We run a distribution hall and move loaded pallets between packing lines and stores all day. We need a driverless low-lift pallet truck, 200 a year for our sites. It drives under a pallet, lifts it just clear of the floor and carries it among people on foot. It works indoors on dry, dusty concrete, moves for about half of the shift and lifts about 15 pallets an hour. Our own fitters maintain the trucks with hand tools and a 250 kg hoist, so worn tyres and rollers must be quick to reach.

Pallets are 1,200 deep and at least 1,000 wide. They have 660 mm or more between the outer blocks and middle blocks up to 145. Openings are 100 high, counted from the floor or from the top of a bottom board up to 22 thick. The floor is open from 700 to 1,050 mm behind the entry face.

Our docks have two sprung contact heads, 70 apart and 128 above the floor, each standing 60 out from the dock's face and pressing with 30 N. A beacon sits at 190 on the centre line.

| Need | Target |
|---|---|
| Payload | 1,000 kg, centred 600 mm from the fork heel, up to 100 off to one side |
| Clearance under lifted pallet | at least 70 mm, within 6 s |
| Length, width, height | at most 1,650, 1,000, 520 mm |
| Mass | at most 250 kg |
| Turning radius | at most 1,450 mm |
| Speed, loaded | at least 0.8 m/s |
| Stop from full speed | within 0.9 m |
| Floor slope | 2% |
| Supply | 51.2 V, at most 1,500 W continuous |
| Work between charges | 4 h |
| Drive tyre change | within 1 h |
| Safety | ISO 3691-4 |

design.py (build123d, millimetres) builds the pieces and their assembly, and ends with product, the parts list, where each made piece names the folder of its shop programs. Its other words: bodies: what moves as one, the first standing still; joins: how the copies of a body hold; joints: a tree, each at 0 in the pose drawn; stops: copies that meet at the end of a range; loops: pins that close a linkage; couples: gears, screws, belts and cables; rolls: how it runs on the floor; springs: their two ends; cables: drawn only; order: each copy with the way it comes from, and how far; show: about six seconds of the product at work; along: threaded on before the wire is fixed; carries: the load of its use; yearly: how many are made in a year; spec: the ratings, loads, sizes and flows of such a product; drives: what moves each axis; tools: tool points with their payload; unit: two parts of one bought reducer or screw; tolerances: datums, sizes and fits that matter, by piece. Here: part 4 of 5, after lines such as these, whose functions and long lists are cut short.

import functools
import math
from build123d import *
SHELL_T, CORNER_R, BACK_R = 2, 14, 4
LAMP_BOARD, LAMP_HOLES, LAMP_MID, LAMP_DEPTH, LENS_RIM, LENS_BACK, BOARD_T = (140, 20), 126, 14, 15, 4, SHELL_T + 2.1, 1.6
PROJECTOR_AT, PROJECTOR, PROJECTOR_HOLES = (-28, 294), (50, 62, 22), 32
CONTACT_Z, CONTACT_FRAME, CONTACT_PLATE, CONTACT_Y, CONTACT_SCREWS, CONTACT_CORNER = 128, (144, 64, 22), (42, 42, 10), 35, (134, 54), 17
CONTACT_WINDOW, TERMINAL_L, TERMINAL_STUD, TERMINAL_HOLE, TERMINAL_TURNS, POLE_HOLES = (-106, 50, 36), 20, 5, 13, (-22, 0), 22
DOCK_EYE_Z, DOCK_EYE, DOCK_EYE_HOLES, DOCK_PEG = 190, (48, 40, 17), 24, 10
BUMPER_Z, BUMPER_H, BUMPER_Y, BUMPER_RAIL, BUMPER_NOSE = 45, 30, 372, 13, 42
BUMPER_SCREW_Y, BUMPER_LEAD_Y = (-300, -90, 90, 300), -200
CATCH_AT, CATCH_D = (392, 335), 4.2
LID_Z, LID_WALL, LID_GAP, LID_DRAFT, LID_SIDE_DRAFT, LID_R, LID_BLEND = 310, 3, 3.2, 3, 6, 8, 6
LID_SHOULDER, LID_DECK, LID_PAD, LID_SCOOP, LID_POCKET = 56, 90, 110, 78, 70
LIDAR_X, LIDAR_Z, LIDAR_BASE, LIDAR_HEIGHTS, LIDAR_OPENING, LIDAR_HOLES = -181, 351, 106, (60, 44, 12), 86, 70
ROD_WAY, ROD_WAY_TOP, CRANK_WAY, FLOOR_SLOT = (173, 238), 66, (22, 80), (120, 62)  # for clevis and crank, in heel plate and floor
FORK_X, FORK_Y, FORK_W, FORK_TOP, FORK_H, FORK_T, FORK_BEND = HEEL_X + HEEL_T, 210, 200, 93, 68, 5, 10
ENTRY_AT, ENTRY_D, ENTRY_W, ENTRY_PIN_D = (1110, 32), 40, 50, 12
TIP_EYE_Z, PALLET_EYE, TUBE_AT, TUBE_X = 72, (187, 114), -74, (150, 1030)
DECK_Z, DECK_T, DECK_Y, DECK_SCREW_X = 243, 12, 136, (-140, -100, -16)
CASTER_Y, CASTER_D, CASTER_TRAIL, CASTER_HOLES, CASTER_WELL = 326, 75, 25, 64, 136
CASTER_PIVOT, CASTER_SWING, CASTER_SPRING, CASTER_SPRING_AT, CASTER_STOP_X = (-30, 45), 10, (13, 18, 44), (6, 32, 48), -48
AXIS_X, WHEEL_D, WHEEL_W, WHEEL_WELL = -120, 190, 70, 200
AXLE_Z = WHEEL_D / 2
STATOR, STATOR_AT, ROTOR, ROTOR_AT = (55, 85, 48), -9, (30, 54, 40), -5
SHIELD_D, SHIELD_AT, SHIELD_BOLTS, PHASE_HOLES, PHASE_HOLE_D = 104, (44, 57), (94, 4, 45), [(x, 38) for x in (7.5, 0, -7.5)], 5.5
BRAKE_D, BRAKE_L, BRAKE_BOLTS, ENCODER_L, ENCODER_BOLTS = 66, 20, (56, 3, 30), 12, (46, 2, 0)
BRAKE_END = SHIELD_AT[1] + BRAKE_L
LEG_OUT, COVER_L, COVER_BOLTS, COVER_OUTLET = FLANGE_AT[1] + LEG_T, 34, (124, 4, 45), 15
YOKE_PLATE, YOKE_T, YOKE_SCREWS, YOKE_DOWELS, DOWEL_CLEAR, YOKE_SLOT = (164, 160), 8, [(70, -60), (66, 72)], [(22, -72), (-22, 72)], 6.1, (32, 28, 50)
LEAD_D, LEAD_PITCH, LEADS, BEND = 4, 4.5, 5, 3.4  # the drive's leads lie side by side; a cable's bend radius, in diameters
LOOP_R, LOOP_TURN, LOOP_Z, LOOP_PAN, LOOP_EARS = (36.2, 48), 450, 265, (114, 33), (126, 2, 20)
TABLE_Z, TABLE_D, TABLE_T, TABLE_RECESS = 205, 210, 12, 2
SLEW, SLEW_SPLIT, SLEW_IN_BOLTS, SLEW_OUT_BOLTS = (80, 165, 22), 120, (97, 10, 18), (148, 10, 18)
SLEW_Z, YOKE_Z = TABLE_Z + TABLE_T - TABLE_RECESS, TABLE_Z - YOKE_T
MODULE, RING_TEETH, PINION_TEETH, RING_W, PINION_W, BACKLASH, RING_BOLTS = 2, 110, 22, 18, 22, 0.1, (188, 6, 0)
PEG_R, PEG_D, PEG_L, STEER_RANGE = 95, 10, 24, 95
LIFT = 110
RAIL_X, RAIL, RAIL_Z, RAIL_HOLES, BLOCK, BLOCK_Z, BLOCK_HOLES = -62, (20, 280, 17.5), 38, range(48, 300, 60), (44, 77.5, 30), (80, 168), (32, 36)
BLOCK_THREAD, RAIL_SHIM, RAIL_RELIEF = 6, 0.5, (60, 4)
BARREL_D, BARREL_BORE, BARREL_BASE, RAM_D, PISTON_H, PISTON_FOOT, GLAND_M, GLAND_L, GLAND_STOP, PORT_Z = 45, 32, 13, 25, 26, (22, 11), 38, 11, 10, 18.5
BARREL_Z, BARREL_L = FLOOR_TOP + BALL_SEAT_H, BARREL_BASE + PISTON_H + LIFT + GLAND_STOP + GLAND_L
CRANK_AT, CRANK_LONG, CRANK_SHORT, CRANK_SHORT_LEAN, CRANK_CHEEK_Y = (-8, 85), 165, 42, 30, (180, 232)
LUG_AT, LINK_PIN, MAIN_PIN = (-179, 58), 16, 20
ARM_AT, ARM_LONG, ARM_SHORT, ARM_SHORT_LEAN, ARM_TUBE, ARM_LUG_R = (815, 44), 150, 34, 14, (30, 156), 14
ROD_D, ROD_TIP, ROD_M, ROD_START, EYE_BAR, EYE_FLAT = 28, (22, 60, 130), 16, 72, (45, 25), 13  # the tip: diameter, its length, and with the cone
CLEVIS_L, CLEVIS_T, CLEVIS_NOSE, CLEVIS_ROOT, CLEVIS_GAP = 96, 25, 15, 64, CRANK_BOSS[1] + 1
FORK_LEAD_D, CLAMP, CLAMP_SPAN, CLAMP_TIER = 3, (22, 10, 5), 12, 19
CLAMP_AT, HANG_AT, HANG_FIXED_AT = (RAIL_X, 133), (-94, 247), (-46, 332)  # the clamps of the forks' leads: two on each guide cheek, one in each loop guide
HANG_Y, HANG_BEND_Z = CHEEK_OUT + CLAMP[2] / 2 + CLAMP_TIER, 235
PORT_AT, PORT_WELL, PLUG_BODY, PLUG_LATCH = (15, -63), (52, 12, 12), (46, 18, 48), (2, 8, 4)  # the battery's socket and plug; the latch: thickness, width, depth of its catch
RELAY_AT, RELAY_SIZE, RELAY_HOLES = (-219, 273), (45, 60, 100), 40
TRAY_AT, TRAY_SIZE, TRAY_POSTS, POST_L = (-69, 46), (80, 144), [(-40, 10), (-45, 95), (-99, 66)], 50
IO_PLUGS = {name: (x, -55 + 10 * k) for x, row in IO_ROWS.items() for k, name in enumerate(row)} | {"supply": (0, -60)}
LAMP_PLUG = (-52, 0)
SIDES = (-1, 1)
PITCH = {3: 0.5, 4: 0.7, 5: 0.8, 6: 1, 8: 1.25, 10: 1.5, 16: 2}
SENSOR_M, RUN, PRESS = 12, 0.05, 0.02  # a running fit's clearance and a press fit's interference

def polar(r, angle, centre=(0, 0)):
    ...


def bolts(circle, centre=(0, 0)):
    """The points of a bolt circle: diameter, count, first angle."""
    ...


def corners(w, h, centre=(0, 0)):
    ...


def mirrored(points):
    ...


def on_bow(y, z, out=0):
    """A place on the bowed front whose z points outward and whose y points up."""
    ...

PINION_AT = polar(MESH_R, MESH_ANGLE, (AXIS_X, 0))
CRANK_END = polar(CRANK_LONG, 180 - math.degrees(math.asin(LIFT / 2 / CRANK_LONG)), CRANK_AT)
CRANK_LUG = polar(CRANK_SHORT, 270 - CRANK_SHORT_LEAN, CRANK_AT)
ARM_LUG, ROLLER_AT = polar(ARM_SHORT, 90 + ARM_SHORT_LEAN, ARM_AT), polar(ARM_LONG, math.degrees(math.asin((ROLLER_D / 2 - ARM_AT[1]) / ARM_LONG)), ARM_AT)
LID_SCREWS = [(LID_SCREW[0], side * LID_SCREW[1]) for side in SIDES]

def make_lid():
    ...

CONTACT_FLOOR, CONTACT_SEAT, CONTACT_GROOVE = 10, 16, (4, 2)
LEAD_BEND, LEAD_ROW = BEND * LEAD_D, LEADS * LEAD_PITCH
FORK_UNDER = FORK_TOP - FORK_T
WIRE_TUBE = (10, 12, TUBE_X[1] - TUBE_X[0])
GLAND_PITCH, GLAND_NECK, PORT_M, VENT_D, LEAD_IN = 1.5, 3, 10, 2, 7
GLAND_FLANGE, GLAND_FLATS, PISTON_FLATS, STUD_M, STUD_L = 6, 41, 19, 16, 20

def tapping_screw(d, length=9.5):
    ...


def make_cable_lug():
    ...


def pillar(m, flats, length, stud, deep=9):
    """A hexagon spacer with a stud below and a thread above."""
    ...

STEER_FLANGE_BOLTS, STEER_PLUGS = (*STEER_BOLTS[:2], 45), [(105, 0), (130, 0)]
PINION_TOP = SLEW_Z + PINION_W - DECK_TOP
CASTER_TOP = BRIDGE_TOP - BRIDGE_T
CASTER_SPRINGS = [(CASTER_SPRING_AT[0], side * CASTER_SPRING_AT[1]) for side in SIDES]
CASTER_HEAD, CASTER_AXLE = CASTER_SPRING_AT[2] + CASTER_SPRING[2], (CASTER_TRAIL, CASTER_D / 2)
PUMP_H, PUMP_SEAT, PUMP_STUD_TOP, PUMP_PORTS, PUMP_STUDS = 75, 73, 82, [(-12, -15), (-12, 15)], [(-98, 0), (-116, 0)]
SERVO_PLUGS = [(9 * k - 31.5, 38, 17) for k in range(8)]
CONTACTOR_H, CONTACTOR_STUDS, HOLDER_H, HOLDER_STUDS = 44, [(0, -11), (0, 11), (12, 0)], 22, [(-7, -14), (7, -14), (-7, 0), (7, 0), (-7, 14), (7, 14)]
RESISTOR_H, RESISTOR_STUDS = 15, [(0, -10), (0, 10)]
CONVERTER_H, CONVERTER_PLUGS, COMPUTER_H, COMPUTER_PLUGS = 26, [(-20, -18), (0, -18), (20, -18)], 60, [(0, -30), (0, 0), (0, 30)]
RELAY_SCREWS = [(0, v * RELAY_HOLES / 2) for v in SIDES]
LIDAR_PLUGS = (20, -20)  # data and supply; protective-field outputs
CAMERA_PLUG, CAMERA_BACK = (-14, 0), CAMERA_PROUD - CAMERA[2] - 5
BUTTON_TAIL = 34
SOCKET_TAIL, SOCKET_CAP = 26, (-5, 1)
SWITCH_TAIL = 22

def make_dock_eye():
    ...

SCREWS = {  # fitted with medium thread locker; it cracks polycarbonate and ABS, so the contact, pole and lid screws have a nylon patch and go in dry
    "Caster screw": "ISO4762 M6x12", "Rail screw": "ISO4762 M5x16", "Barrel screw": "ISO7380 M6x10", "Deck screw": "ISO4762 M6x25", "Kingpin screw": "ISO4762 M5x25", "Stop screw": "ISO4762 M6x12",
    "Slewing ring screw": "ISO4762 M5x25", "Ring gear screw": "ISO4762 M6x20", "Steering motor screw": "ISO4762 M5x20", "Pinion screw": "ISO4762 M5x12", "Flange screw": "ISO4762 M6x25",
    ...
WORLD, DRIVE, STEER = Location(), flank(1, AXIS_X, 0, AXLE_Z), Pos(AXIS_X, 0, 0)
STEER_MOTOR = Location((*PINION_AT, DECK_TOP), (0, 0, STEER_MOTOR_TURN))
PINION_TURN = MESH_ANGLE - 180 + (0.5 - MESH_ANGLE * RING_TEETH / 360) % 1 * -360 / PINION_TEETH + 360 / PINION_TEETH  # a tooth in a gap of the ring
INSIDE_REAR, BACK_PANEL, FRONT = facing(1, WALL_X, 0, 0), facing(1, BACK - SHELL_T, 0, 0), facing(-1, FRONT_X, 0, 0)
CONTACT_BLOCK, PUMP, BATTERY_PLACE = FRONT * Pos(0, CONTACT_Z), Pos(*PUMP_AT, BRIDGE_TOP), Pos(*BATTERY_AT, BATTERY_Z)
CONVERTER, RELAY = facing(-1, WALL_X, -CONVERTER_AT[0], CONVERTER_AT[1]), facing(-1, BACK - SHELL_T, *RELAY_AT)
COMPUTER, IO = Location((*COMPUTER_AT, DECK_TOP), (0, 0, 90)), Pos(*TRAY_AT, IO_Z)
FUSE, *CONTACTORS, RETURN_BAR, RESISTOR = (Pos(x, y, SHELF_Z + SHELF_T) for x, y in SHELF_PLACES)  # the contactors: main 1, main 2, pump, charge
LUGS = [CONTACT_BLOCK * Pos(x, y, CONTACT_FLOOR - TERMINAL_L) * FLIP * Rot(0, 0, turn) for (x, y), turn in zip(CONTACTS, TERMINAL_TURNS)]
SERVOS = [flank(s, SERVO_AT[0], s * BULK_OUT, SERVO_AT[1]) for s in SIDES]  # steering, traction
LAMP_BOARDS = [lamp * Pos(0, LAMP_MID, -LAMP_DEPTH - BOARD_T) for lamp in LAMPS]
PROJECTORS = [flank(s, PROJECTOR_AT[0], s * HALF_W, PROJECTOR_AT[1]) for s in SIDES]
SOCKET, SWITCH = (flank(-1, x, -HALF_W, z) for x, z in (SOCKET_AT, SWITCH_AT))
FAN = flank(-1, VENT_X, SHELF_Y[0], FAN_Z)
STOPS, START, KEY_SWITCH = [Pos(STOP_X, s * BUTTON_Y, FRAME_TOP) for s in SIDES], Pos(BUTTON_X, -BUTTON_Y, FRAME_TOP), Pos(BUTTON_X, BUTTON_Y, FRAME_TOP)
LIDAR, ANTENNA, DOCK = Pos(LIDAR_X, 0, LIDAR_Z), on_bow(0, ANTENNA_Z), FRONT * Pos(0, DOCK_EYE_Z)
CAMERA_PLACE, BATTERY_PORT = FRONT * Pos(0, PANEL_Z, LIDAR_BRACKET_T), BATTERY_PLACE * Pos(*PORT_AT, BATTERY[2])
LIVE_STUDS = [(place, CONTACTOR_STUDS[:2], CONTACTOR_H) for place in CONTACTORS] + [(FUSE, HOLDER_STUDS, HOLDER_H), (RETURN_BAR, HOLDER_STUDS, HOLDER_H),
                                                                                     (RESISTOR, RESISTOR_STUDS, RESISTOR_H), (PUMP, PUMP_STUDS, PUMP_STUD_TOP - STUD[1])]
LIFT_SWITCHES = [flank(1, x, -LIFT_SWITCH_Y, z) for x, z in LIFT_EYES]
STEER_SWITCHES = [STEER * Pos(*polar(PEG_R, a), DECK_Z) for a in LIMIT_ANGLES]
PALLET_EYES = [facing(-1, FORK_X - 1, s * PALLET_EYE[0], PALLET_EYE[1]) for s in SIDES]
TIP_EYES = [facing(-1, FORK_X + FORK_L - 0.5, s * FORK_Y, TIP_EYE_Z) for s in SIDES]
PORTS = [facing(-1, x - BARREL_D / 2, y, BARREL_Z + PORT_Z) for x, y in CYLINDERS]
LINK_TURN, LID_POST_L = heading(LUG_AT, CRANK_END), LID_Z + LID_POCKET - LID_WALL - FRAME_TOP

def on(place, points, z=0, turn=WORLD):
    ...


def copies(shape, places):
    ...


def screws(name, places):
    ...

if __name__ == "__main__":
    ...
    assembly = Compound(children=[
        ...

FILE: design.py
        *copies(make_cable_lug(), LUGS),  # Cable lug
        *screws("Terminal screw", [p * Pos(0, 0, 1) for p in LUGS]),  # Terminal screw
        *screws("Contact screw", on(CONTACT_BLOCK, corners(*CONTACT_SCREWS), CONTACT_SEAT)),  # Contact screw
        DOCK * make_dock_eye(),  # Docking sensor-1
        *copies(pillar(3, 5, DOCK_PEG, DOCK_EYE[2] + 5, 5), on(DOCK, [(u * DOCK_EYE_HOLES / 2, 0) for u in SIDES], DOCK_EYE[2])),  # Dock eye screw
        Pos(0, 0, LID_Z) * make_lid(),  # Lid-1
        *screws("Lid screw", on(WORLD, LID_SCREWS, LID_Z + LID_POCKET)),  # Lid screw
        *copies(tapping_screw(CATCH_D), on(BACK_PANEL, mirrored([CATCH_AT]), SHELL_T)),  # Catch screw
    ])

# ---------------------------------------------------------------- cables and hoses
def lead(place, x, y, z, way=(0, 0, 1)):
    """A terminal in a piece's own coordinates, and the way that its cable leaves."""
    point = (place * Pos(x, y, z)).position
    return point, (place * Pos(Vector(x, y, z) + Vector(way))).position - point


def tops(place, points, z):
    return [lead(place, x, y, z) for x, y in points]


def through(body, points):
    """Points with their headings as they ride on a body; one that repeats the last is left out."""
    kept = [points[0], *(b for a, b in zip(points, points[1:]) if (b[0] - a[0]).length > 0.2)]
    return [[body, [round(v, 2) for v in point], [round(v, 3) for v in heads_to]] for point, heads_to in kept]


def run(d, start, first, *more, body="chassis"):
    """Points along a way: out of a terminal by first, round some corners, and by a last length into the end terminal."""
    *between, last, end = more
    way = [start[0], start[0] + start[1] * first, *map(Vector, between), end[0] + end[1] * last, end[0]]
    points, r = [start], BEND * d
    for a, corner, b in zip(way, way[1:], way[2:]):
        before, after = (corner - a).normalized(), (b - corner).normalized()
        angle = math.radians(before.get_angle(after))
        if angle > 0.01:
            inward, steps = (after - before * before.dot(after)).normalized(), math.ceil(angle / 0.55)
            for t in (angle * k / steps for k in range(steps + 1)):
                points.append((corner + before * r * (math.sin(t) - math.tan(angle / 2)) + inward * r * (1 - math.cos(t)), before * math.cos(t) + inward * math.sin(t)))
    return through(body, [*points, (end[0], -end[1])])


def cable(d, colour, *way, before=()):
    """A cable in the chassis; before is its way there from a body that moves."""
    return {"d": d, "finish": colour + " rubber", "through": [*before, *run(d, *way)]}


def duct(x, z, start, end):
    """A lane of the cable duct."""
    return (x, start, z), (x, end, z)


DOWNWARD, OUT_X, OUT_Y = (0, 0, -1), (1, 0, 0), (0, 1, 0)
CELL_PLUS, CELL_BUS, CELL_CHARGE, CELL_MINUS = (lead(BATTERY_PORT, PORT_WELL[0] / 2, y, z, OUT_X) for y, z in corners(9, 9, (0, 36)))
FUSES, RETURNS, PRECHARGE = tops(FUSE, HOLDER_STUDS, HOLDER_H + 6), tops(RETURN_BAR, HOLDER_STUDS, HOLDER_H + 6), tops(RESISTOR, RESISTOR_STUDS, RESISTOR_H + 6)
K1, K2, K3, K4 = (tops(place, CONTACTOR_STUDS, CONTACTOR_H + 6) for place in CONTACTORS)  # two main studs, and the plug of coil and mirror contact
STEER_DRIVE, TRACTION_DRIVE = ({name: lead(place, *plug, OUT_Y) for name, plug in zip(("CAN", "STO", "encoder", "U", "V", "W", "-", "+"), SERVO_PLUGS)} for place in SERVOS)
PUMP_POLES, PUMP_OUTLETS, VALVE = tops(PUMP, PUMP_STUDS, PUMP_STUD_TOP), [lead(PUMP, x - 10, y, PUMP_H + 8, (-1, 0, 0)) for x, y in PUMP_PORTS], lead(PUMP, 0, -62, 34)
CONVERTER_ENDS, COMPUTER_ENDS, STEER_ENDS = tops(CONVERTER, CONVERTER_PLUGS, CONVERTER_H + 6), tops(COMPUTER, COMPUTER_PLUGS, COMPUTER_H + 6), tops(STEER_MOTOR, STEER_PLUGS, 90)
RELAY_ROWS = {-8: ["key", "stop 2", "traction STO", "scanner", "supply", "brake"], 11: ["steering STO", "edge", "stop 1", "start", "K2", "K1", "camera"]}
SAFE = {name: lead(RELAY, x, RELAY_SIZE[1] / 2, 95 - 9 * k, OUT_Y) for x, row in RELAY_ROWS.items() for k, name in enumerate(row)}
PLUG = {name: lead(IO, x, y, BOARD_T) for name, (x, y) in IO_PLUGS.items()}
STOP_1, STOP_2, START_END, KEY_END = (lead(place, 0, 0, -BUTTON_TAIL, DOWNWARD) for place in (*STOPS, START, KEY_SWITCH))
SWITCH_ENDS, SOCKET_END = [lead(SWITCH, 0, 4 * v, -SWITCH_TAIL, DOWNWARD) for v in SIDES], lead(SOCKET, 0, 0, -SOCKET_TAIL, DOWNWARD)
CONTACT_ENDS = [lead(lug, 18, 0, -1.5, OUT_X) for lug in LUGS]
LAMP_ENDS, PROJECTOR_ENDS = [lead(place, *LAMP_PLUG, 0, DOWNWARD) for place in LAMP_BOARDS], [lead(place, 0, 0, 0, DOWNWARD) for place in PROJECTORS]
LIFT_ENDS, LIMIT_ENDS = [lead(place, 0, 0, 45) for place in LIFT_SWITCHES], [lead(place, 0, 0, 33) for place in STEER_SWITCHES]
TIP_ENDS, PALLET_ENDS, OIL_PORTS = [lead(place, 0, 0, 33) for place in TIP_EYES], [lead(place, 0, 0, 33) for place in PALLET_EYES], [lead(place, 0, 0, 22) for place in PORTS]
LIDAR_ENDS, ANTENNA_END, DOCK_END = [lead(LIDAR, LIDAR_BASE / 2 + 6, y, 14, OUT_X) for y in LIDAR_PLUGS], lead(ANTENNA, 0, 0, -8, DOWNWARD), lead(DOCK, 0, 0, 0, DOWNWARD)
CAMERA_END = lead(CAMERA_PLACE, *CAMERA_PLUG, CAMERA_BACK, DOWNWARD)
EDGE_END, FAN_END = lead(on_bow(BUMPER_LEAD_Y, BUMPER_Z), 0, 0, 6.5, DOWNWARD), lead(FAN, 15, 30, 7, OUT_Y)

# The drive's five leads rise through the brake cover, lie clamped on the yoke plate, and climb the lead guide. Nothing twists: the steering winds 60 mm into or out of their spiral in the pan.
DRIVE_ENDS = [lead(DRIVE, 14, 29.9, 74, OUT_Y), *(lead(DRIVE, x, y, STATOR_AT + STATOR[2]) for x, y in PHASE_HOLES), lead(DRIVE, -13, 12.5, 81, OUT_Y)]  # brake, U, V, W, encoder
LEAD_RISE_Y, LEAD_LEAN_Z, LEAD_LIE_Z, LOOP_FREE = LEG_OUT + COVER_OUTLET, 177, TABLE_Z + LEAD_D / 2, (120, 255)
LEAD_X, LEAD_Z = [AXIS_X + (k - LEADS // 2) * LEAD_PITCH for k in range(LEADS)], [LOOP_Z + k * LEAD_PITCH for k in reversed(range(LEADS))]
SPOUT = [lead(STEER, -52, LOOP_R[1], z, (-1, 0, 0)) for z in LEAD_Z]


def drive_lead(k):
    """A lead's way from the drive to the pan's spout."""
    x, z, (inner, outer) = LEAD_X[k], LEAD_Z[k], LOOP_R
    spiral = lambda angles: [lead(STEER * Rot(0, 0, a), inner + (outer - inner) * a / LOOP_TURN, 0, z, OUT_Y) for a in angles]
    first = LEAD_RISE_Y - STATOR_AT - STATOR[2] if 0 < k < LEADS - 1 else 24
    climb = run(LEAD_D, DRIVE_ENDS[k], first, (x, LEAD_RISE_Y, LEAD_LEAN_Z), (x, YOKE_SLOT[2] - 10, LEAD_LIE_Z), (x, -LEAD_BEND, LEAD_LIE_Z), (x, -LEAD_BEND, z),
                LEAD_BEND, lead(STEER, inner, 0, z, (0, -1, 0)), body="yoke")
    return [*climb, *through("yoke", spiral(range(30, LOOP_FREE[0] + 1, 30))), *through("chassis", spiral(range(LOOP_TURN, LOOP_FREE[1] - 1, -15)[::-1]))]


# The forks' leads climb each guide cheek under two clamps, turn over, and hang from the upper one in a loop; this rolls in the loop guide, where their other leg is clamped.
# From clamp to clamp the outer lead is 193 long and the inner 156. Their bends, of radius 30 and 18, rise by half the lift, which is drawn with a free span between the legs
TUBE_Y, TUBE_Z, CLIMB_Y, PASS_Y = FORK_Y + TUBE_AT, FORK_UNDER - WIRE_TUBE[1] / 2, HANG_Y - CLAMP_TIER, ROD_WAY[0] + 3.5
HANG_ENDS = [[lead(WORLD, HANG_FIXED_AT[0] - u * CLAMP_SPAN / 2, s * HANG_Y, HANG_FIXED_AT[1] + CLAMP[1] / 2) for u in SIDES] for s in SIDES]  # tip, pallet


def fork_lead(s, u, *way):
    """A lead's way from its sensor to the loop's fixed leg, on side s; u is -1 for the outer loop and 1 for the inner."""
    low, moving, fixed = CLAMP_AT[0] + u * CLAMP_SPAN / 2, HANG_AT[0] + u * CLAMP_SPAN / 2, HANG_FIXED_AT[0] - u * CLAMP_SPAN / 2
    top, r = HANG_AT[1] + CLAMP[1] / 2, (fixed - moving) / 2
    climb = run(FORK_LEAD_D, *way, (low, s * CLIMB_Y, CLAMP_AT[1] - 18), (low, s * CLIMB_Y, 203 + 3 * u), 17 - 3 * u, lead(WORLD, moving, s * CLIMB_Y, top, DOWNWARD), body="forks")
    over = [lead(Location((moving, s * (CLIMB_Y + HANG_Y) / 2, top), (-s * a, 0, 0)), 0, -s * CLAMP_TIER / 2, 0) for a in range(30, 181, 30)]
    down = [lead(Location((moving + r, s * HANG_Y, HANG_BEND_Z), (0, -a, 0)), -r, 0, 0, DOWNWARD) for a in (0, 30, 60)]
    return [*climb, *through("forks", over + down), *through("chassis", [lead(WORLD, fixed, s * HANG_Y, down[-1][0].Z + LIFT / 2)])]


TIP_WAYS = [fork_lead(s, -1, TIP_ENDS[k], 76, (1066, s * TUBE_Y, TUBE_Z), (125, s * TUBE_Y, TUBE_Z), (65, s * PASS_Y, 57), (CLAMP_AT[0] - CLAMP_SPAN / 2, s * PASS_Y, 57)) for k, s in enumerate(SIDES)]
PALLET_WAYS = [fork_lead(s, 1, PALLET_ENDS[k], 6, (-24, s * CLIMB_Y, PALLET_EYE[1])) for k, s in enumerate(SIDES)]
# Fixed runs are bundled and tied to the duct and the plates; ties, plugs and most lugs are left out
CABLES = [
    cable(4, "yellow", SPOUT[0], 14, (-186, -50, 283), *duct(-19, 318, -54, -203), 13, SAFE["brake"], before=drive_lead(0)),  # brake
    cable(4, "orange", SPOUT[1], 52, (-224, 147, 278), 49, TRACTION_DRIVE["U"], before=drive_lead(1)),  # traction motor
    cable(4, "orange", SPOUT[2], 5, (-186, 42, 274), (-227, 42, 274), (-227, 127, 274), 46, TRACTION_DRIVE["V"], before=drive_lead(2)),
    cable(4, "orange", SPOUT[3], 52, (-224, 141, 269), 5, TRACTION_DRIVE["W"], before=drive_lead(3)),
    cable(4, "green", SPOUT[4], 53, (-225, 115, 265), 34, TRACTION_DRIVE["encoder"], before=drive_lead(4)),  # wheel encoder
    cable(6, "orange", STEER_ENDS[0], 21, (-131, -117, 365), 6, STEER_DRIVE["V"]),  # steering motor
    cable(3.5, "green", STEER_ENDS[1], 14, (-152, -121, 347), 5, STEER_DRIVE["encoder"]),  # steering encoder
    cable(8, "black", PUMP_OUTLETS[0], 110, (-234, -192, 207), (-236, -192, 52), (-236, 163, 52), 19, OIL_PORTS[1]),  # right hose
    cable(8, "black", PUMP_OUTLETS[1], 33, (-157, -174, 207), 37, OIL_PORTS[0]),  # left hose
    cable(5, "red", CELL_PLUS, 38, *duct(-18, 312, 230, -286), (-18, -286, 271), 18, FUSES[5]),
    cable(5, "black", CELL_MINUS, 48, *duct(-8, 320, 240, -206), (-13, -241, 325), 12, RETURNS[5]),
    cable(5, "red", FUSES[4], 39, 17, K1[1]),
    cable(5, "red", K1[0], 17, 17, K2[0]),
    cable(5, "red", K2[1], 17, (-136, -333, 292), 17, K3[1]),
    cable(2.5, "red", K1[1], 10, 27, PRECHARGE[1]),  # precharge
    cable(2.5, "red", PRECHARGE[0], 14, 12, K1[0]),
    cable(5, "red", K3[0], 17, 86, PUMP_POLES[1]),
    cable(5, "black", PUMP_POLES[0], 78, (-158, -283, 283), 26, RETURNS[2]),
    cable(5, "red", K2[1], 24, (-228, -313, 275), (-249, -95, 270), (-244.5, -45, 258.5), (-244.5, 90, 258.5), (-232, 129, 265), 35, TRACTION_DRIVE["+"]),
    cable(5, "black", RETURNS[4], 18, (-238, -242, 280), (-250, -76, 280), (-238, -44, 258.5), (-238, 42, 258.5), (-240, 90, 284), 65, TRACTION_DRIVE["-"]),
    cable(4, "red", K3[1], 29, 15, STEER_DRIVE["+"]),
    cable(4, "black", STEER_DRIVE["-"], 11, 18, RETURNS[4]),
    cable(4, "red", CONTACT_ENDS[1], 8, (-253, -112, 121), (-238, -238, 121), (-150, -238, 289), 14, K4[1]),  # charging contacts
    cable(4, "black", CONTACT_ENDS[0], 19, (-240, -50, 142), (-252, -108, 142), (-252, -108, 247), (-229, -255, 272), 26, RETURNS[0]),
    cable(4, "red", K4[0], 14, (-116, -288, 289), 14, FUSES[2]),
    cable(6, "black", SOCKET_END, 24, (-8, -378, 216), *duct(-8, 313, -378, 236), 48, CELL_CHARGE),  # charging socket
    cable(2.5, "red", FUSES[1], 9, (-57, -374, 260), 8, SWITCH_ENDS[1]),
    cable(2.5, "red", SWITCH_ENDS[0], 48, 38, CONVERTER_ENDS[0]),
    cable(2.5, "black", CONVERTER_ENDS[1], 23, (-51, -377, 155), (-51, -377, 252), (-51, -328, 252), 10, RETURNS[1]),
    cable(4.5, "grey", CONVERTER_ENDS[2], 21, (-49, -380, 344), *duct(-12, 344, -380, -14), 27, PLUG["supply"]),
    cable(3.5, "violet", PLUG["relay"], 20, (-28, -6, 333), *duct(-20, 322, -34, -211), 19, SAFE["supply"]),
    cable(3.5, "yellow", LIDAR_ENDS[1], 6, *duct(-20, 326, -122, -211), 23, SAFE["scanner"]),
    cable(3.5, "yellow", CAMERA_END, 25, (-216, -42, 320), *duct(-12, 339, -50, -222), 37, SAFE["camera"]),
    cable(3.5, "yellow", SAFE["stop 1"], 13, (-138, -294, 312), (-138, -340, 312), 12, STOP_1),
    cable(3.5, "yellow", STOP_2, 17, (-5, 344, 308), *duct(-6, 331, 204, -212), 28, SAFE["stop 2"]),
    cable(3.5, "yellow", SAFE["start"], 13, (-97, -261, 312), 12, START_END),
    cable(3.5, "yellow", KEY_END, 13, (-8, 340, 311), *duct(-8, 335, 340, -211), 32, SAFE["key"]),
    cable(3, "yellow", SAFE["edge"], 11, (-88, -242, 313), (-230, -242, 128), 20, EDGE_END),
    cable(3.5, "yellow", SAFE["K1"], 12, (-40, -276, 315), 18, K1[2]),
    cable(3.5, "yellow", SAFE["K2"], 12, (-100, -230, 315), 10, K2[2]),
    cable(3, "yellow", SAFE["steering STO"], 11, (-104, -221, 313), (-104, -221, 239), 11, STEER_DRIVE["STO"]),
    cable(3, "yellow", SAFE["traction STO"], 24, *duct(-10, 331, -203, 113), (-115, 113, 331), 5, TRACTION_DRIVE["STO"]),
    cable(4, "violet", PLUG["computer"], 22, 13, COMPUTER_ENDS[0]),
    cable(3.5, "violet", PLUG["traction drive"], 20, 77, TRACTION_DRIVE["CAN"]),
    cable(3.5, "violet", PLUG["steering drive"], 21, 122, STEER_DRIVE["CAN"]),
    cable(3.5, "violet", PLUG["battery"], 20, *duct(-20, 325, 102, 203), 36, CELL_BUS),
    cable(5, "blue", COMPUTER_ENDS[1], 12, (-105, 47, 365), 17, LIDAR_ENDS[0]),
    cable(2.5, "black", COMPUTER_ENDS[2], 12, 5, ANTENNA_END),
    cable(3, "grey", PLUG["pump contactor"], 18, (-16, -47, 324), *duct(-15, 317, -77, -285), 18, K3[2]),
    cable(3, "grey", PLUG["charge contactor"], 18, *duct(-12, 324, 17, -216), 8, K4[2]),

    cable(3, "grey", PLUG["valve"], 24, *duct(-9, 341, -9, -383), (-9, -383, 222), 45, VALVE),
    cable(3, "grey", PLUG["fan"], 18, *duct(-16, 327, -49, -392), 31, FAN_END),
    cable(4, "grey", PLUG["lamp 1"], 26, (-162, -126, 344), (-223, -126, 344), 12, LAMP_ENDS[0]),
    cable(4, "grey", PLUG["lamp 2"], 22, (-209, 167, 304), 12, LAMP_ENDS[1]),
    cable(3, "grey", PLUG["projector 1"], 21, *duct(-8, 327, 34, -372), 5, PROJECTOR_ENDS[0]),
    cable(3, "grey", PLUG["projector 2"], 18, *duct(-20, 334, 122, 265), 110, PROJECTOR_ENDS[1]),
    cable(3, "grey", PLUG["lift switch 1"], 18, (-27, 8, 333), (-31, -91, 286), 11, LIFT_ENDS[0]),
    cable(3, "grey", PLUG["lift switch 2"], 26, (-25, -90, 327), (-25, -90, 164), 6, LIFT_ENDS[1]),
    cable(3, "grey", PLUG["steering switch 1"], 18, (-26, 61, 328), 6, LIMIT_ENDS[0]),
    cable(3, "grey", PLUG["steering switch 2"], 18, 57, LIMIT_ENDS[1]),
    cable(3, "grey", PLUG["dock eye"], 18, (-232, 49, 276), (-232, 49, 190), 16, DOCK_END),
    cable(3, "grey", HANG_ENDS[0][0], 14, (-16, -HANG_Y, 351), *duct(-21, 338, -140, -125), 22, PLUG["tip eye 1"], before=TIP_WAYS[0]),
    cable(3, "grey", HANG_ENDS[0][1], 18, (-8, -HANG_Y, 355), *duct(-8, 345, -140, 61), 28, PLUG["pallet eye 1"], before=PALLET_WAYS[0]),
    cable(3, "grey", HANG_ENDS[1][0], 14, (-17, HANG_Y, 351), *duct(-17, 335, 160, 81), 18, PLUG["tip eye 2"], before=TIP_WAYS[1]),
    cable(3, "grey", HANG_ENDS[1][1], 18, (-12, HANG_Y, 355), *duct(-19, 340, 142, 125), 18, PLUG["pallet eye 2"], before=PALLET_WAYS[1]),
]
# ---------------------------------------------------------------- product
BLACK, GREY, ZINC, STEEL, ALUMINIUM = "#2a2b2f paint", "#3b404c paint", "zinc steel", "steel", "aluminium"
S235, S355, DC01, ALLOY, C45, AL = "mild steel S235", "structural steel S355", "steel DC01", "alloy steel 42CrMo4", "steel C45", "aluminium 6061-T6"
TREAD = "#8c1430 plastic"


def thread(d, start, end, male=False, pitch=None):
    return {"male": male, "d": d, "pitch": pitch or PITCH[d], "from": list(start), "to": list(end)}


def taps(d, points, z0, z1):
    return [thread(d, (x, y, z0), (x, y, z1)) for x, y in points]


def made(material, finish, *names):
    return {name: {"folder": name.lower().replace(" ", "_"), "material": material, "finish": finish} for name in names}


def unit(name, finish, grams=None, **more):
    return {"bought": name, "finish": finish, **({"grams": grams} if grams else {}), **more}


def pillar_unit(name, finish, m, length, stud, deep=9):
    return unit(name, finish, material="brass", threads=[thread(m, (0, 0, 0), (0, 0, -stud), True), thread(m, (0, 0, length), (0, 0, length - deep))])


def sensor_unit(name, length):
    return unit(name, "nickel", 25, threads=[thread(SENSOR_M, (0, 0, 0), (0, 0, length), True, 1)])


def button_unit(name, finish):
    return unit(name, finish, 45, threads=[thread(22, (0, 0, 0), (0, 0, -14), True, 1)])


CASTER, SLEWING, GUIDE = "sprung swivel caster 75 x 35, polyurethane, 150 kg, with height screw; 10 travel, 250 N preload, 15 N/mm", "sealed crossed-roller slewing bearing RU124, 80 x 165 x 22", "profile rail guide size 20, 280 long, with two blocks"
STEERING = "right-angle servo gearmotor 48 V 200 W, planetary gearbox 40:1, absolute encoder"
TRACTION, REDUCER = "frameless servo motor 48 V 750 W, 85 x 48, 2.4 N m, 3000 rpm", "planetary reducer size 80, 30:1, 170 N m peak, flange output with eight reamed holes"
BRAKE, ENCODER = "spring-applied brake 24 V 10 W, 4 N m", "absolute kit encoder 5 V, 36 mm, 17 bit for commutation, with a safe second channel"
TYRE, ROLLER, SCANNER, CHARGE = "bolt-on antistatic polyurethane tyre 190 x 70 on a steel band", "polyurethane load roller 74 x 93 on a steel core", "360 degree safety laser scanner 24 V 10 W, with navigation data and two OSSD outputs", "charging socket 60 V 20 A with cap, in a recessed snap-in housing"
PIECES = {
    **made(S235, BLACK, "Floor plate", "Bulkhead", "Right bulkhead", "Hose guard", "Front plate", "Rear plate", "Bay plate", "Caster bridge", "Link lug", "Bumper lug"),
    **made(DC01, BLACK, "Battery tray", "Shell", "Back panel"),
    **made(S355, ZINC, "Deck", "Kingpin ring", "Turntable", "Tie link", "Push rod", "Rod eye", "Clevis"),
    **made(S355, BLACK, "Yoke plate", "Yoke leg", "Yoke gusset", "Bell crank", "Crank hub", "Crank boss", "Arm cheek", "Arm tube"),
    **made(S355, GREY, "Heel plate", "Fork", "Nose band", "Nose rib", "Guide cheek", "Right guide cheek", "Crank cheek", "Pivot boss", "Entry lug"),
    **made(S235, GREY, "Wire tube"),
    **made("stainless steel 304", STEEL, "Rail shim", "Cheek shim"),
    **made(S235, "blackened steel", "Bearing spacer"),
    **made(ALLOY, "blackened steel", "Ring gear", "Rotor shaft"),
    **made("case-hardening steel 16MnCr5", "blackened steel", "Pinion"),
    **made(ALLOY, "blackened steel", "Link pin", "Clevis pin", "Rod pin", "Crank pin", "Pivot pin"),
    **made(ALLOY, ZINC, "Ram pin", "Roller axle", "Entry pin"),
    **made(C45, "blackened steel", "Motor housing", "Wheel hub", "Hub cap", "Cylinder barrel"),
    **made(C45, "chrome", "Ram"),
    **made("phosphor bronze", "bronze", "Cylinder gland", "Piston"),
    **made(AL, ALUMINIUM, "End shield"),
    **made("aluminium 5052-H32", ALUMINIUM, "Electronics plate"),
    **made("aluminium 6063-T6", "#17181a paint", "Bumper rail"),
    **made(DC01, ZINC, "Battery strap", "Cable duct"),
    **made(S235, ZINC, "Power shelf", "Button frame", "Lidar bracket"),
    **made("acetal (POM)", "white plastic", "Entry roller"),
    **made("PC V0", "#27b567 plastic", "Contact frame"),
    **made("copper", "copper", "Contact plate"),
    **made("PA12", "black plastic", "Brake cover", "Lead guide", "Loop pan", "Loop guide"),
    **made("PC", "#5d9bff plastic", "Lamp lens"),
    **made("acrylic", "#1a1b1f plastic", "Front panel"),
    **made("ABS", "#f4f4f6 plastic", "Lid"),
    **made("FR4", "green", "IO board", "Lamp board"),
    **{name: {"bought": size, **({"finish": ZINC} if name in ("Lid screw", "Contact screw") else {})} for name, size in SCREWS.items()},
    **{name: {"bought": "ISO4035 M12x1"} for name in ("Lift switch nut", "Steering switch nut", "Tip sensor nut", "Pallet sensor nut")},
    "Clevis nut": {"bought": "ISO4035 M16"}, "Antenna nut": {"bought": "ISO4035 M6x0.75"}, "Lamp screw": {"bought": "TAPPING 2.9x9.5"},
    "Shelf washer": {"bought": "ISO7089 M5"}, "Post nut": {"bought": "ISO4032 M5"}, "Catch screw": {"bought": "TAPPING 4.2x9.5"},
    "Loop guide screw": {"bought": "TAPPING 2.9x9.5"}, "Clamp nut": {"bought": "ISO4032 M4"},
    "Steering peg": {"bought": "ISO2338 10x24"}, "Yoke dowel": {"bought": "ISO2338 6x16"}, "Board standoff": {"bought": "STANDOFF M3x10"},
    "Entry clip": {"bought": "DIN6799 9"}, "Ram clip": {"bought": "DIN6799 9"}, "Link clip": {"bought": "DIN6799 12"},
    "Pivot clip": unit("retaining clip DIN 6799 size 15", "blackened steel", material="spring steel"),
    "Motor bearing inner": {"bought": "BEARING 6002"}, "Motor bearing outer": {"bought": "BEARING 6002"},
    "Roller bearing inner": {"bought": "BEARING 6204"}, "Roller bearing outer": {"bought": "BEARING 6204"},
    "Wheel bearing inner": unit("sealed ball bearing 61820, 100 x 125 x 13", STEEL, 130), "Wheel bearing outer": unit("sealed ball bearing 61820, 100 x 125 x 13", STEEL, 180),
    "Grommet": unit("cable grommet for a 6.6 hole, 4.5 grip", "black rubber", material="rubber EPDM"),
    "Lead clamp": unit("twin cable clamp for 3 mm leads", "black plastic", material="PA6"), "Battery pad": unit("self-adhesive foam strip 150 x 36 x 6, squeezed to 4", "black rubber", material="foam"),
    "Loop clamp": unit("twin cable clamp for 3 mm leads, two tiers", "black plastic", material="PA6"),
    "Terminal boot": unit("insulating boot for a power stud, 100 V", "black rubber", material="rubber EPDM"),
    "Bearing spring": unit("gap-type wave spring that clings in a 32 bore, 3 free, 1.5 fitted", "blackened steel", material="spring steel"),
    "Hub seal": unit("radial shaft seal 105 x 125 x 10", "black rubber", material="rubber NBR"),
    "Hub plug": unit("sealing cap 24 x 4, rubber on a steel case", "black rubber", material="rubber NBR"),
    "Ball seat": unit("conical seat DIN 6319 D 14.2", "blackened steel", material=C45), "Ball washer": unit("spherical washer DIN 6319 C 13", "blackened steel", material=C45),
    "Ram bearing": unit("spherical plain bearing GE 12 C, 12 x 22 x 10", STEEL, 17), "Barrel washer": unit("washer ISO 7093, 6.4 x 18 x 1.6", ZINC, material=S235),
    "Stay pin": unit("spring pin ISO 8752 4 x 20", "blackened steel", material="spring steel"), "Edge pin": unit("spring pin ISO 8752 3 x 30", ZINC, material="spring steel"),
    "Edge cap": unit("end cap for a safety edge 30 mm", "black rubber", material="rubber EPDM"), "Cable lug": unit("ring lug M5, 4 mm2", "nickel", material="copper"),
    "Piston seal": unit("U-cup piston seal 32 x 24 x 5", "#2d62b5 rubber", material="rubber NBR"), "Wiper": unit("wiper ring 25 x 31 x 4", "black rubber", material="rubber NBR"),
    "Link bush": unit("lined plain bush 16 x 18 x 15", "bronze", material="phosphor bronze"), "Pivot bush": unit("lined plain bush 20 x 23 x 20", "bronze", material="phosphor bronze"),
    "Roller shim": unit("shim washer DIN 988 20 x 28 x 2", STEEL, material="spring steel"),  # 1.5 to 2, picked for 0.3 of end play in the welded arm; drawn without play
    "Pinion washer": unit("washer 5.3 x 20 x 1.5", ZINC, material=S235),
    "Cheek dowel": unit("hardened pull dowel pin ISO 8735 10 m6 x 35, with air flat", STEEL, material="hardened steel"),
    "Carrier dowel": unit("hardened dowel pin ISO 8734 A 6 m6 x 20", STEEL, material="hardened steel"),
    "Spring pin": unit("spring pin ISO 8752 5 x 36", "blackened steel", material="spring steel"), "Pinion key": unit("parallel key DIN 6885 B 5 x 5 x 16", STEEL, material=C45),
    "Port fitting": unit("hose fitting M10 x 1 taper with burst valve, 250 bar", ZINC, material=S235, threads=[thread(PORT_M, (0, 0, 2), (0, 0, -6), True, 1)]),
    "Lid post": pillar_unit("hexagon spacer M5 x 19", "nickel", 5, LID_POST_L, 9), "Plate post": pillar_unit("hexagon spacer M4 x 50", "nickel", 4, POST_L, 8),
    "Contact terminal": pillar_unit("terminal pillar M5 x 20", "brass", 5, TERMINAL_L, TERMINAL_STUD, 8), "Dock eye screw": pillar_unit("hexagon pillar screw M3 x 10", "nickel", 3, DOCK_PEG, DOCK_EYE[2] + 5, 5),
    "Button nut": unit("panel nut M22 x 1", "nickel", material="brass", threads=[thread(22, (0, 0, 0), (0, 0, 5), pitch=1)]),
    "Caster plate": unit(CASTER, ZINC, 470), "Caster fork": unit(CASTER, ZINC, 640), "Caster arm": unit(CASTER, ZINC, 230), "Caster wheel": unit(CASTER, TREAD, 380),
    "Caster spring": unit(CASTER, "blackened steel", 17, material="spring steel"),  # wire 2.5, 7 active coils, 56 free and 44 fitted
    "Guide rail": unit(GUIDE, STEEL, 620), "Guide block": unit(GUIDE, STEEL, 300, threads=taps(5, corners(*BLOCK_HOLES), BLOCK[2], BLOCK[2] - BLOCK_THREAD)),
    "Slewing ring inner": unit(SLEWING, STEEL, 1000, threads=taps(5, bolts(SLEW_IN_BOLTS), SLEW[2], 0)), "Slewing ring outer": unit(SLEWING, STEEL, 1610),
    "Steering motor": unit(STEERING, "#202226 paint", 2500, threads=taps(5, bolts(STEER_FLANGE_BOLTS), 0, 11)),
    "Steering motor shaft": unit(STEERING, STEEL, 100, threads=taps(5, [(0, 0)], PINION_TOP - PINION_W + 0.5, PINION_TOP - PINION_W + 13.5)),
    "Traction stator": unit(TRACTION, "copper", 950), "Traction rotor": unit(TRACTION, STEEL, 420),
    "Reducer ring": unit(REDUCER, "blackened steel", 1300), "Reducer sun": unit(REDUCER, STEEL, 60),
    "Reducer carrier": unit(REDUCER, STEEL, 550),
    "Brake": unit(BRAKE, ZINC, 400, threads=taps(3, bolts(ENCODER_BOLTS), BRAKE_END, BRAKE_END - 7)), "Brake hub": unit(BRAKE, STEEL, 50),
    "Wheel encoder": unit(ENCODER, "black plastic", 20), "Wheel encoder hub": unit(ENCODER, ALUMINIUM, 5),
    "Tyre": unit(TYRE, TREAD, 690), "Tyre band": unit(TYRE, STEEL, 1290),  # 1 megohm at most: it drains the chassis' static charge to the floor, through hub and yoke
    "Load roller": unit(ROLLER, TREAD, 185), "Roller core": unit(ROLLER, STEEL, 870),
    "Power pack": unit("hydraulic power pack 48 V 500 W, 2.4 l/min, 85 bar relief, sealed motor, 0.45 l tank with a breather in its filler cap, check valve, normally closed lowering valve 24 V with flow limiter and manual lowering", ALUMINIUM, 4400),  # a stroke takes 0.18 l
    "Battery": unit("LiFePO4 battery 51.2 V 18 Ah, 54 A, with BMS protection, thermistor, handle, and a touch-proof socket for its fused power and charge ports", "#23407a plastic", 7800),
    "Battery plug": unit("latching battery plug 80 V 80 A, touch-proof, with charge and signal poles", "#b3261e plastic", 70, material="PA6"),
    "Servo drive": unit("servo drive 48 V 20 A, 60 A peak, CAN, STO inputs, safe encoder output", "#202226 paint", 330),
    "Converter": unit("DC converter 48 V to 24 V 150 W", ALUMINIUM, 220), "Contactor": unit("DC contactor 60 V 80 A with mirror contact, coil 24 V 2 W", "black plastic", 110),
    "Fuse block": unit("fuse block 80 V: main fuse 50 A, control fuse 5 A", "#b3261e plastic", 60), "Return bar": unit("terminal bar 100 A, six studs", "black plastic", 70),
    "Fan": unit("fan 60 x 15, 24 V 2 W", "black plastic", 40), "Precharge resistor": unit("wirewound resistor 47 ohm 25 W in an aluminium case", ALUMINIUM, 20),
    "Safety relay": unit("configurable two-channel safety relay 24 V 5 W with speed monitor, safety edge input, two-pole outputs and CAN", "#e8c21a plastic", 300, threads=taps(4, RELAY_SCREWS, 0, 9)),
    "Computer": unit("fanless navigation computer 24 V 25 W with inertial sensor, CAN and wireless", "#45484f paint", 480),
    "Lidar": unit(SCANNER, "black plastic", 640, threads=taps(5, corners(LIDAR_HOLES, LIDAR_HOLES), 0, 9)), "Lidar window": unit(SCANNER, "#c21f3a plastic", 110), "Lidar cap": unit(SCANNER, "#1c1f27 plastic", 50),
    "Obstacle camera": unit("infrared time-of-flight obstacle camera 24 V 4 W, 100 x 70 degrees, 3 m, with two self-testing field outputs (OSSD)", "#202226 paint", 80),
    "Stop button": button_unit("emergency stop button 22 mm, two break contacts, 24 V", "#e23a4a plastic"), "Start button": button_unit("push button 22 mm with green lamp, 24 V", "#8fa8a0 paint"),
    "Key switch": button_unit("key switch 22 mm, three positions, two channels, 24 V", "black plastic"), "Main switch": unit("round rocker switch 20 mm, 60 V 6 A, snap-in", "#2b1518 plastic", 8, material="PA6"),
    "Lift switch": sensor_unit("inductive switch M12 x 45, 4 mm range, 24 V", 42), "Steering switch": sensor_unit("inductive switch M12 x 33, 4 mm range, 24 V", 30),
    "Tip sensor": sensor_unit("diffuse photoelectric sensor M12 x 33, 24 V", 30), "Pallet sensor": sensor_unit("diffuse photoelectric sensor M12 x 33, 24 V", 30),
    "Line projector": unit("red line projector 24 V 3 W", "#1b1b1e paint", 120, threads=taps(4, [(u * PROJECTOR_HOLES / 2, 0) for u in SIDES], 0, 9)),
    "Charge socket": unit(CHARGE, "black plastic", 50, material="PA6"), "Socket cap": unit(CHARGE, "#e3cf1c plastic", 6),
    "Docking sensor": unit("infrared docking sensor 24 V", "#34373d plastic", 30),
    "Antenna": unit("stub antenna 2.4 and 5 GHz, bulkhead mount", "black plastic", 8, threads=[thread(6, (0, 0, 0), (0, 0, -8), True, 0.75)]),
    "Safety edge": unit("safety edge 30 mm, 8.2 kilohm contact strip, 24 V", "black rubber", 450, material="rubber EPDM"),
}
PIECES["Cylinder barrel"]["threads"] = [thread(GLAND_M, (0, 0, BARREL_L), (0, 0, BARREL_L - GLAND_L - 0.5), pitch=GLAND_PITCH)]
PIECES["Clevis"]["threads"] = [thread(ROD_M, (CLEVIS_L, 0, 0), (CLEVIS_ROOT, 0, 0))]
PIECES["Piston"]["threads"] = [thread(STUD_M, (0, 0, PISTON_H + STUD_L), (0, 0, PISTON_H + 4), True)]
PIECES["Ram"]["threads"] = [thread(STUD_M, (0, 0, 0), (0, 0, STUD_L + 4))]
PIECES["Cylinder gland"]["threads"] = [thread(GLAND_M, (0, 0, -GLAND_L), (0, 0, -GLAND_NECK), True, GLAND_PITCH)]


def n(name, *numbers):
    """Copies of a piece: n("Fork", 1, 2); with a range, all that it counts."""
    return [f"{name}-{k}" for number in numbers for k in (number if isinstance(number, range) else [number])]


def every(name, count):
    return n(name, range(1, count + 1))


def one(*names):
    return [f"{name}-1" for name in names]


def two(name, k, skip=0):
    """The two copies of a piece on side k, after the first skip."""
    return n(name, skip + 2 * k - 1, skip + 2 * k)


def joined(kind, these, to):
    return [[this, to, kind] for this in these]


def put(names, way=None, travel=None, **more):
    return {"put": names, **({"from": list(way), "travel": travel} if way else {}), **more}


def group(name, way, travel, *steps):
    return [{"group": name, "steps": list(steps)}, put(["@" + name], way, travel) if travel else put(["@" + name], path=way)]


def hinge(name, parent, body, at, y=0, axis=(0, 1, 0), **more):
    return {"name": name, "type": "hinge", "on": parent, "moves": body, "at": [at[0], y, at[1]], "axis": list(axis), **more}


ABOVE, BELOW, AHEAD, BEHIND, NEAR, FAR = (0, 0, 1), (0, 0, -1), (-1, 0, 0), (1, 0, 0), (0, -1, 0), (0, 1, 0)
HANDS = [(1, -1, "left"), (2, 1, "right")]  # number, side, name as the truck drives
BULKHEADS, CHEEKS = one("Bulkhead", "Right bulkhead"), one("Guide cheek", "Right guide cheek")
BOOTED = [copy for copy, (_, studs, _) in zip([*every("Contactor", 4), *one("Fuse block", "Return bar", "Precharge resistor", "Power pack")], LIVE_STUDS) for _ in studs]
BOOTS = every("Terminal boot", len(BOOTED))
BODIES = {
    "chassis": one("Floor plate"),
    "yoke": [*one("Turntable", "Yoke plate", "Lead guide", "Yoke leg", "Slewing ring outer", "Ring gear", "Steering peg", "Bearing spring", "Motor housing", "Traction stator", "End shield", "Brake", "Wheel encoder", "Brake cover", "Reducer ring", "Bearing spacer"),
             *every("Yoke gusset", 2), *every("Yoke dowel", 2), *every("Yoke screw", 4), *every("Guide screw", 2), *every("Slewing ring screw", 10), *every("Ring gear screw", 6), *every("Flange screw", 8), *every("Motor bearing outer", 2), *every("Shield screw", 4),
             *every("Brake screw", 3), *every("Encoder screw", 2), *every("Cover screw", 4), *every("Reducer screw", 8), *every("Wheel bearing inner", 2)],
    "pinion": one("Steering motor shaft", "Pinion key", "Pinion", "Pinion washer", "Pinion screw"),
    "wheel": [*one("Wheel hub", "Hub seal", "Tyre band", "Tyre", "Hub cap", "Hub plug", "Reducer carrier"), *every("Wheel bearing outer", 2), *every("Hub screw", 8), *every("Carrier dowel", 8)],
    "rotor": [*one("Rotor shaft", "Traction rotor", "Reducer sun", "Brake hub", "Wheel encoder hub"), *every("Motor bearing inner", 2)],
    "forks": [*one("Heel plate"), *CHEEKS, *(copy for name in ("Fork", "Nose band", "Nose rib", "Cheek shim", "Wire tube", "Entry pin", "Entry clip", "Tip sensor", "Tip sensor nut", "Pallet sensor",
                                                    "Pallet sensor nut", "Lead clamp", "Clamp screw", "Loop clamp", "Loop clamp screw", "Crank pin", "Pivot clip", "Pivot pin", "Ram", "Ram bearing", "Ram pin", "Ram clip", "Piston", "Piston seal") for copy in every(name, 2)),
              *(copy for name in ("Crank cheek", "Pivot boss", "Entry lug", "Spring pin", "Guide block", "Cheek screw", "Cheek dowel") for copy in every(name, 4)), *every("Block screw", 16)]}
JOINTS = [
    hinge("steering", "chassis", "yoke", (AXIS_X, SLEW_Z + SLEW[2] / 2), axis=ABOVE, range=[-STEER_RANGE, STEER_RANGE]),
    hinge("steering pinion", "chassis", "pinion", (PINION_AT[0], DECK_Z), PINION_AT[1], ABOVE),
    hinge("drive wheel", "yoke", "wheel", (AXIS_X, AXLE_Z)),
    hinge("traction rotor", "yoke", "rotor", (AXIS_X, AXLE_Z)),
    {"name": "lift", "type": "slide", "on": "chassis", "moves": "forks", "at": [RAIL_X, 0, sum(BLOCK_Z) / 2], "axis": list(ABOVE), "range": [0, LIFT]}]
JOINS = [
    *joined("weld", [*BULKHEADS, *one("Front plate", "Rear plate", "Hose guard"), *every("Bay plate", 2), *every("Caster bridge", 2), *every("Link lug", 2), *every("Bumper lug", 4)], "Floor plate-1"),
    *joined("weld", BULKHEADS, "Front plate-1"), *joined("weld", BULKHEADS, "Rear plate-1"), ["Battery tray-1", "Caster bridge-2", "weld"],
    *joined("weld", ["Yoke leg-1", *every("Yoke gusset", 2)], "Yoke plate-1"), *joined("weld", every("Yoke gusset", 2), "Yoke leg-1"),
    ["Steering peg-1", "Ring gear-1", "press"], ["Pinion key-1", "Steering motor shaft-1", "press"], *joined("press", every("Yoke dowel", 2), "Turntable-1"),
    *joined("press", [*every("Carrier dowel", 8), "Hub plug-1"], "Hub cap-1"),
    ["Tyre-1", "Tyre band-1", "glue"],  # the tread is cast on to the band by its maker
    ["Bearing spring-1", "End shield-1", "press"],  # it clings by its own spring
    ["Traction stator-1", "Motor housing-1", "glue"], ["Traction rotor-1", "Rotor shaft-1", "glue"], *joined("press", every("Motor bearing inner", 2), "Rotor shaft-1"),
    *joined("glue", one("Reducer sun", "Brake hub", "Wheel encoder hub"), "Rotor shaft-1"), *joined("press", [*every("Wheel bearing outer", 2), "Hub seal-1"], "Wheel hub-1"),
    *joined("press", every("Board standoff", 4), "Electronics plate-1"), *joined("glue", [*every("Lamp lens", 2), "Front panel-1"], "Shell-1"),
    *joined("glue", every("Battery pad", 2), "Battery strap-1"), ["Battery pad-3", "Battery tray-1", "glue"], *joined("snap", one("Main switch", "Charge socket"), "Shell-1"),
    ["Battery plug-1", "Battery-1", "snap"], *([boot, stud, "press"] for boot, stud in zip(BOOTS, BOOTED)),
    ["Safety edge-1", "Bumper rail-1", "snap"], *joined("glue", every("Edge cap", 2), "Safety edge-1"), *joined("press", every("Edge pin", 2), "Bumper rail-1")]
LOOPS, WHEELS, SPRINGS = [], [["drive wheel", "Tyre-1"]], []
STOPS_AT = [{"joint": "lift", "at": 0, "between": ["Piston-1", "Cylinder barrel-1"]}, {"joint": "lift", "at": LIFT, "between": ["Piston-1", "Cylinder gland-1"]}]
for k, s, hand in HANDS:
    y = s * FORK_Y
    BODIES |= {
        f"{hand} crank": [*n("Bell crank", k), *n("Crank hub", k), *n("Crank boss", k), *n("Link bush", k), *two("Link bush", k, 4), *two("Pivot bush", k)],
        f"{hand} link": [*two("Tie link", k), *n("Link pin", k, 2 + k), *n("Link clip", k, 2 + k)],
        f"{hand} rod": [*n("Push rod", k), *n("Rod eye", k), *n("Clevis", k), *n("Clevis nut", k), *n("Clevis pin", k), *n("Link clip", 4 + k), *two("Link bush", k, 8)],
        f"{hand} arm": [*two("Arm cheek", k), *n("Arm tube", k), *two("Pivot bush", k, 4), *n("Rod pin", k), *n("Link clip", 6 + k), *n("Roller axle", k), *n("Pivot clip", 2 + k),
                        *two("Roller shim", k), *two("Roller bearing inner", k)],
        f"{hand} roller": [*n("Load roller", k), *n("Roller core", k), *two("Roller bearing outer", k)],
        f"{hand} entry roller": n("Entry roller", k), f"{hand} caster": [*n("Caster fork", k), *two("Caster spring", k)],
        f"{hand} caster arm": n("Caster arm", k), f"{hand} caster wheel": n("Caster wheel", k)}
    JOINTS += [
        hinge(f"{hand} crank", "forks", f"{hand} crank", CRANK_AT, y), hinge(f"{hand} link", f"{hand} crank", f"{hand} link", CRANK_END, y),
        hinge(f"{hand} rod", f"{hand} crank", f"{hand} rod", CRANK_LUG, y), hinge(f"{hand} roller arm", "forks", f"{hand} arm", ARM_AT, y),
        hinge(f"{hand} load roller", f"{hand} arm", f"{hand} roller", ROLLER_AT, y), hinge(f"{hand} entry roller", "forks", f"{hand} entry roller", ENTRY_AT, y),
        hinge(f"{hand} caster swivel", "chassis", f"{hand} caster", (AXIS_X, CASTER_TOP - 19), s * CASTER_Y, ABOVE),
        hinge(f"{hand} caster arm", f"{hand} caster", f"{hand} caster arm", (AXIS_X + CASTER_PIVOT[0], CASTER_PIVOT[1]), s * CASTER_Y, NEAR, range=[0, CASTER_SWING]),
        hinge(f"{hand} caster wheel", f"{hand} caster arm", f"{hand} caster wheel", (AXIS_X + CASTER_TRAIL, CASTER_D / 2), s * CASTER_Y)]
    STOPS_AT += [{"joint": f"{hand} caster arm", "at": at, "between": [f"Caster arm-{k}", f"Caster fork-{k}"]} for at in (0, CASTER_SWING)]
    SPRINGS += [{"copy": copy, "from": [f"{hand} caster arm", [AXIS_X + u, s * CASTER_Y + v, CASTER_SPRING_AT[2]]], "to": [f"{hand} caster", [AXIS_X + u, s * CASTER_Y + v, CASTER_HEAD]]}
                for copy, (u, v) in zip(two("Caster spring", k), CASTER_SPRINGS)]
    LOOPS += [{"between": [f"{hand} link", "chassis"], "at": [LUG_AT[0], y, LUG_AT[1]], "axis": list(FAR)}, {"between": [f"{hand} rod", f"{hand} arm"], "at": [ARM_LUG[0], y, ARM_LUG[1]], "axis": list(FAR)}]
    WHEELS += [[f"{hand} load roller", f"Load roller-{k}"], [f"{hand} caster wheel", f"Caster wheel-{k}"]]
    JOINS += [
        *joined("weld", [*n("Fork", k), *two("Crank cheek", k)], "Heel plate-1"), *joined("press", two("Cheek dowel", k), "Heel plate-1"), *joined("press", two("Cheek dowel", k), CHEEKS[k - 1]),
        *joined("weld", [*n("Nose band", k), *n("Nose rib", k), *two("Pivot boss", k), *n("Wire tube", k), *two("Entry lug", k)], f"Fork-{k}"),
        *joined("weld", [*n("Crank hub", k), *n("Crank boss", k)], f"Bell crank-{k}"), [f"Rod eye-{k}", f"Push rod-{k}", "weld"], *joined("weld", two("Arm cheek", k), f"Arm tube-{k}"),
        [f"Link bush-{k}", f"Bell crank-{k}", "press"], [f"Link bush-{2 + k}", f"Link lug-{k}", "press"],
        *joined("press", two("Link bush", k, 4), f"Crank boss-{k}"), *joined("press", two("Link bush", k, 8), f"Rod eye-{k}"),
        *joined("press", two("Pivot bush", k), f"Crank hub-{k}"), *joined("press", two("Pivot bush", k, 4), f"Arm tube-{k}"), *joined("press", two("Roller bearing outer", k), f"Roller core-{k}"),
        *([pin, boss, "press"] for pin, boss in zip(two("Spring pin", k), two("Pivot boss", k))), [f"Stay pin-{k}", f"Cylinder barrel-{k}", "press"], [f"Ram bearing-{k}", CHEEKS[k - 1], "press"],
        *(join for pin, cheek, clip in (
            (f"Link pin-{k}", f"Tie link-{2 * k}", f"Link clip-{k}"), (f"Link pin-{2 + k}", f"Tie link-{2 * k - 1}", f"Link clip-{2 + k}"), (f"Clevis pin-{k}", f"Clevis-{k}", f"Link clip-{4 + k}"),
            (f"Ram pin-{k}", f"Ram-{k}", f"Ram clip-{k}"), (f"Rod pin-{k}", f"Arm cheek-{2 * k}", f"Link clip-{6 + k}"), (f"Entry pin-{k}", f"Entry lug-{2 * k}", f"Entry clip-{k}"),
            (f"Crank pin-{k}", f"Crank cheek-{2 * k}", f"Pivot clip-{k}"), (f"Roller axle-{k}", f"Arm cheek-{2 * k}", f"Pivot clip-{2 + k}")) for join in ([pin, cheek, "press"], [clip, pin, "snap"]))]


def for_both(steps):
    """The steps for the left and then for the right side; steps takes the number, the way out and the way in."""
    return [step for k, s, _ in HANDS for step in steps(k, (0, s, 0), (0, -s, 0))]


def from_both_ends(names, travel):
    return [put(names[:1], FAR, travel), put(names[1:], NEAR, travel)]


def pinned(pin, clip, out, travel):
    return [put([pin], out, travel), put([clip], BELOW if clip.startswith("Pivot") else AHEAD, 20)]


CHASSIS = [
    put(one("Floor plate")), put(one("Hose guard"), ABOVE, 30),
    *group("centre box", ABOVE, 30, put(one("Front plate")), put(BULKHEADS, BEHIND, 20), put(one("Rear plate"), BEHIND, 20)),  # welded; then the left rail's seat is milled, and the right one's while the box lies on that
    put(every("Bay plate", 2), ABOVE, 30), put(every("Link lug", 2), ABOVE, 30),
    put(every("Bumper lug", 4), ABOVE, 30), put(every("Caster bridge", 2), ABOVE, 100), put(one("Battery tray"), ABOVE, 30), put(one("Rail shim"), FAR, 20),
    *for_both(lambda k, out, _: [put(n("Link bush", 2 + k), out, 20), put(n("Guide rail", k), out, 20), put(n("Rail screw", range(5 * k - 4, 5 * k + 1)), out, 30),
                                 put([*n("Caster plate", k), *n("Caster fork", k), *n("Caster arm", k), *two("Caster spring", k), *n("Caster wheel", k)], BELOW, 120)]),
    put(every("Caster screw", 8), BELOW, 100), put(every("Lift switch", 2), FAR, 50), put(every("Lift switch nut", 2), FAR, 20)]
LIFT_CYLINDERS = [
    put(every("Ball seat", 2), ABOVE, 20), put(every("Ball washer", 2), ABOVE, 20),
    *for_both(lambda k, *_: group(f"cylinder {k}", ABOVE, 300, put(n("Cylinder barrel", k)), put(n("Port fitting", k), AHEAD, 12), put(n("Stay pin", k), BELOW, 15),
                                  *group(f"piston {k}", ABOVE, 165, put(n("Piston", k)), put(n("Piston seal", k), BELOW, 25), put(n("Ram", k), ABOVE, 25)),
                                  *group(f"gland {k}", ABOVE, 90, put(n("Cylinder gland", k)), put(n("Wiper", k), ABOVE, 15)))),
    put(every("Barrel washer", 2), BELOW, 15), put(every("Barrel screw", 2), BELOW, 25)]
MOTOR = group(
    "wheel drive", NEAR, 130, put(one("Motor housing")), put(one("Traction stator"), FAR, 60),
    *group("rotor", FAR, 100, put(one("Rotor shaft")), put(one("Traction rotor"), FAR, 100), put(one("Motor bearing inner", "Motor bearing outer"), NEAR, 40),
           put([*n("Motor bearing inner", 2), *n("Motor bearing outer", 2)], FAR, 50)),
    *group("shield", FAR, 50, put(one("End shield")), put(one("Bearing spring"), NEAR, 15)), put(every("Shield screw", 4), FAR, 25), put(one("Brake", "Brake hub"), FAR, 35), put(every("Brake screw", 3), FAR, 35),
    put(one("Wheel encoder", "Wheel encoder hub"), FAR, 15), put(every("Encoder screw", 2), FAR, 12),
    *group("hub", NEAR, 70, put(one("Wheel hub")), put(one("Wheel bearing inner", "Wheel bearing outer"), NEAR, 20), put(one("Bearing spacer"), FAR, 55),
           put([*n("Wheel bearing inner", 2), *n("Wheel bearing outer", 2)], FAR, 30),
           put(one("Hub seal"), FAR, 15)),
    put(one("Reducer ring", "Reducer sun", "Reducer carrier"), NEAR, 30), put(every("Reducer screw", 8), NEAR, 50), put(one("Tyre", "Tyre band"), NEAR, 120),
    *group("cap", NEAR, 60, put(one("Hub cap")), put(every("Carrier dowel", 8), FAR, 65), put(one("Hub plug"), NEAR, 10)), put(every("Hub screw", 8), NEAR, 50))
DRIVE_UNIT = [*group(
    "steering unit", ABOVE, 170, put(one("Turntable")), put(every("Yoke dowel", 2), BELOW, 15),
    put(one("Slewing ring inner", "Slewing ring outer"), ABOVE, 20), put(every("Slewing ring screw", 10), ABOVE, 35), put(one("Ring gear"), ABOVE, 30), put(every("Ring gear screw", 6), ABOVE, 30),
    put(one("Steering peg"), ABOVE, 25), put(one("Kingpin ring"), ABOVE, 10),
    *group("deck", ABOVE, 40, put(one("Deck")), put(every("Stop screw", 2), BELOW, 20), put(every("Steering switch", 2), ABOVE, 15), put(every("Steering switch nut", 2), ABOVE, 25),
           put(one("Steering motor", "Steering motor shaft"), ABOVE, 45), put(every("Steering motor screw", 4), BELOW, 30), put(one("Pinion key"), (*polar(1, PINION_TURN), 0), 10),
           put(one("Pinion"), BELOW, 25), put(one("Pinion washer"), BELOW, 5), put(one("Pinion screw"), BELOW, 15)),
    put(every("Kingpin screw", 10), ABOVE, 35)), put(every("Deck screw", 6), ABOVE, 30),
    # With the front hoisted, four screws let the wheel unit down through the floor; the loop pays out its leads.
    *group("wheel unit", BELOW, 270, put(one("Yoke plate")), put(one("Yoke leg"), BELOW, 20), put(every("Yoke gusset", 2), BELOW, 20), *MOTOR, put(every("Flange screw", 8), FAR, 30),
           put(one("Brake cover"), FAR, 35), put(every("Cover screw", 4), FAR, 35), put(one("Lead guide"), ABOVE, 10), put(every("Guide screw", 2), ABOVE, 20)),
    put(every("Yoke screw", 4), BELOW, 195), put(one("Loop pan"), ABOVE, 100), put(every("Pan screw", 2), ABOVE, 40)]
FORK_WELDS = [put(one("Heel plate")), put(every("Crank cheek", 4), AHEAD, 20), put(every("Fork", 2), BEHIND, 20), put(every("Wire tube", 2), BELOW, 80),
              put(every("Pivot boss", 4), BELOW, 50), put(every("Entry lug", 4), BELOW, 60), put(every("Nose rib", 2), BELOW, 70), put(every("Nose band", 2), BELOW, 80)]
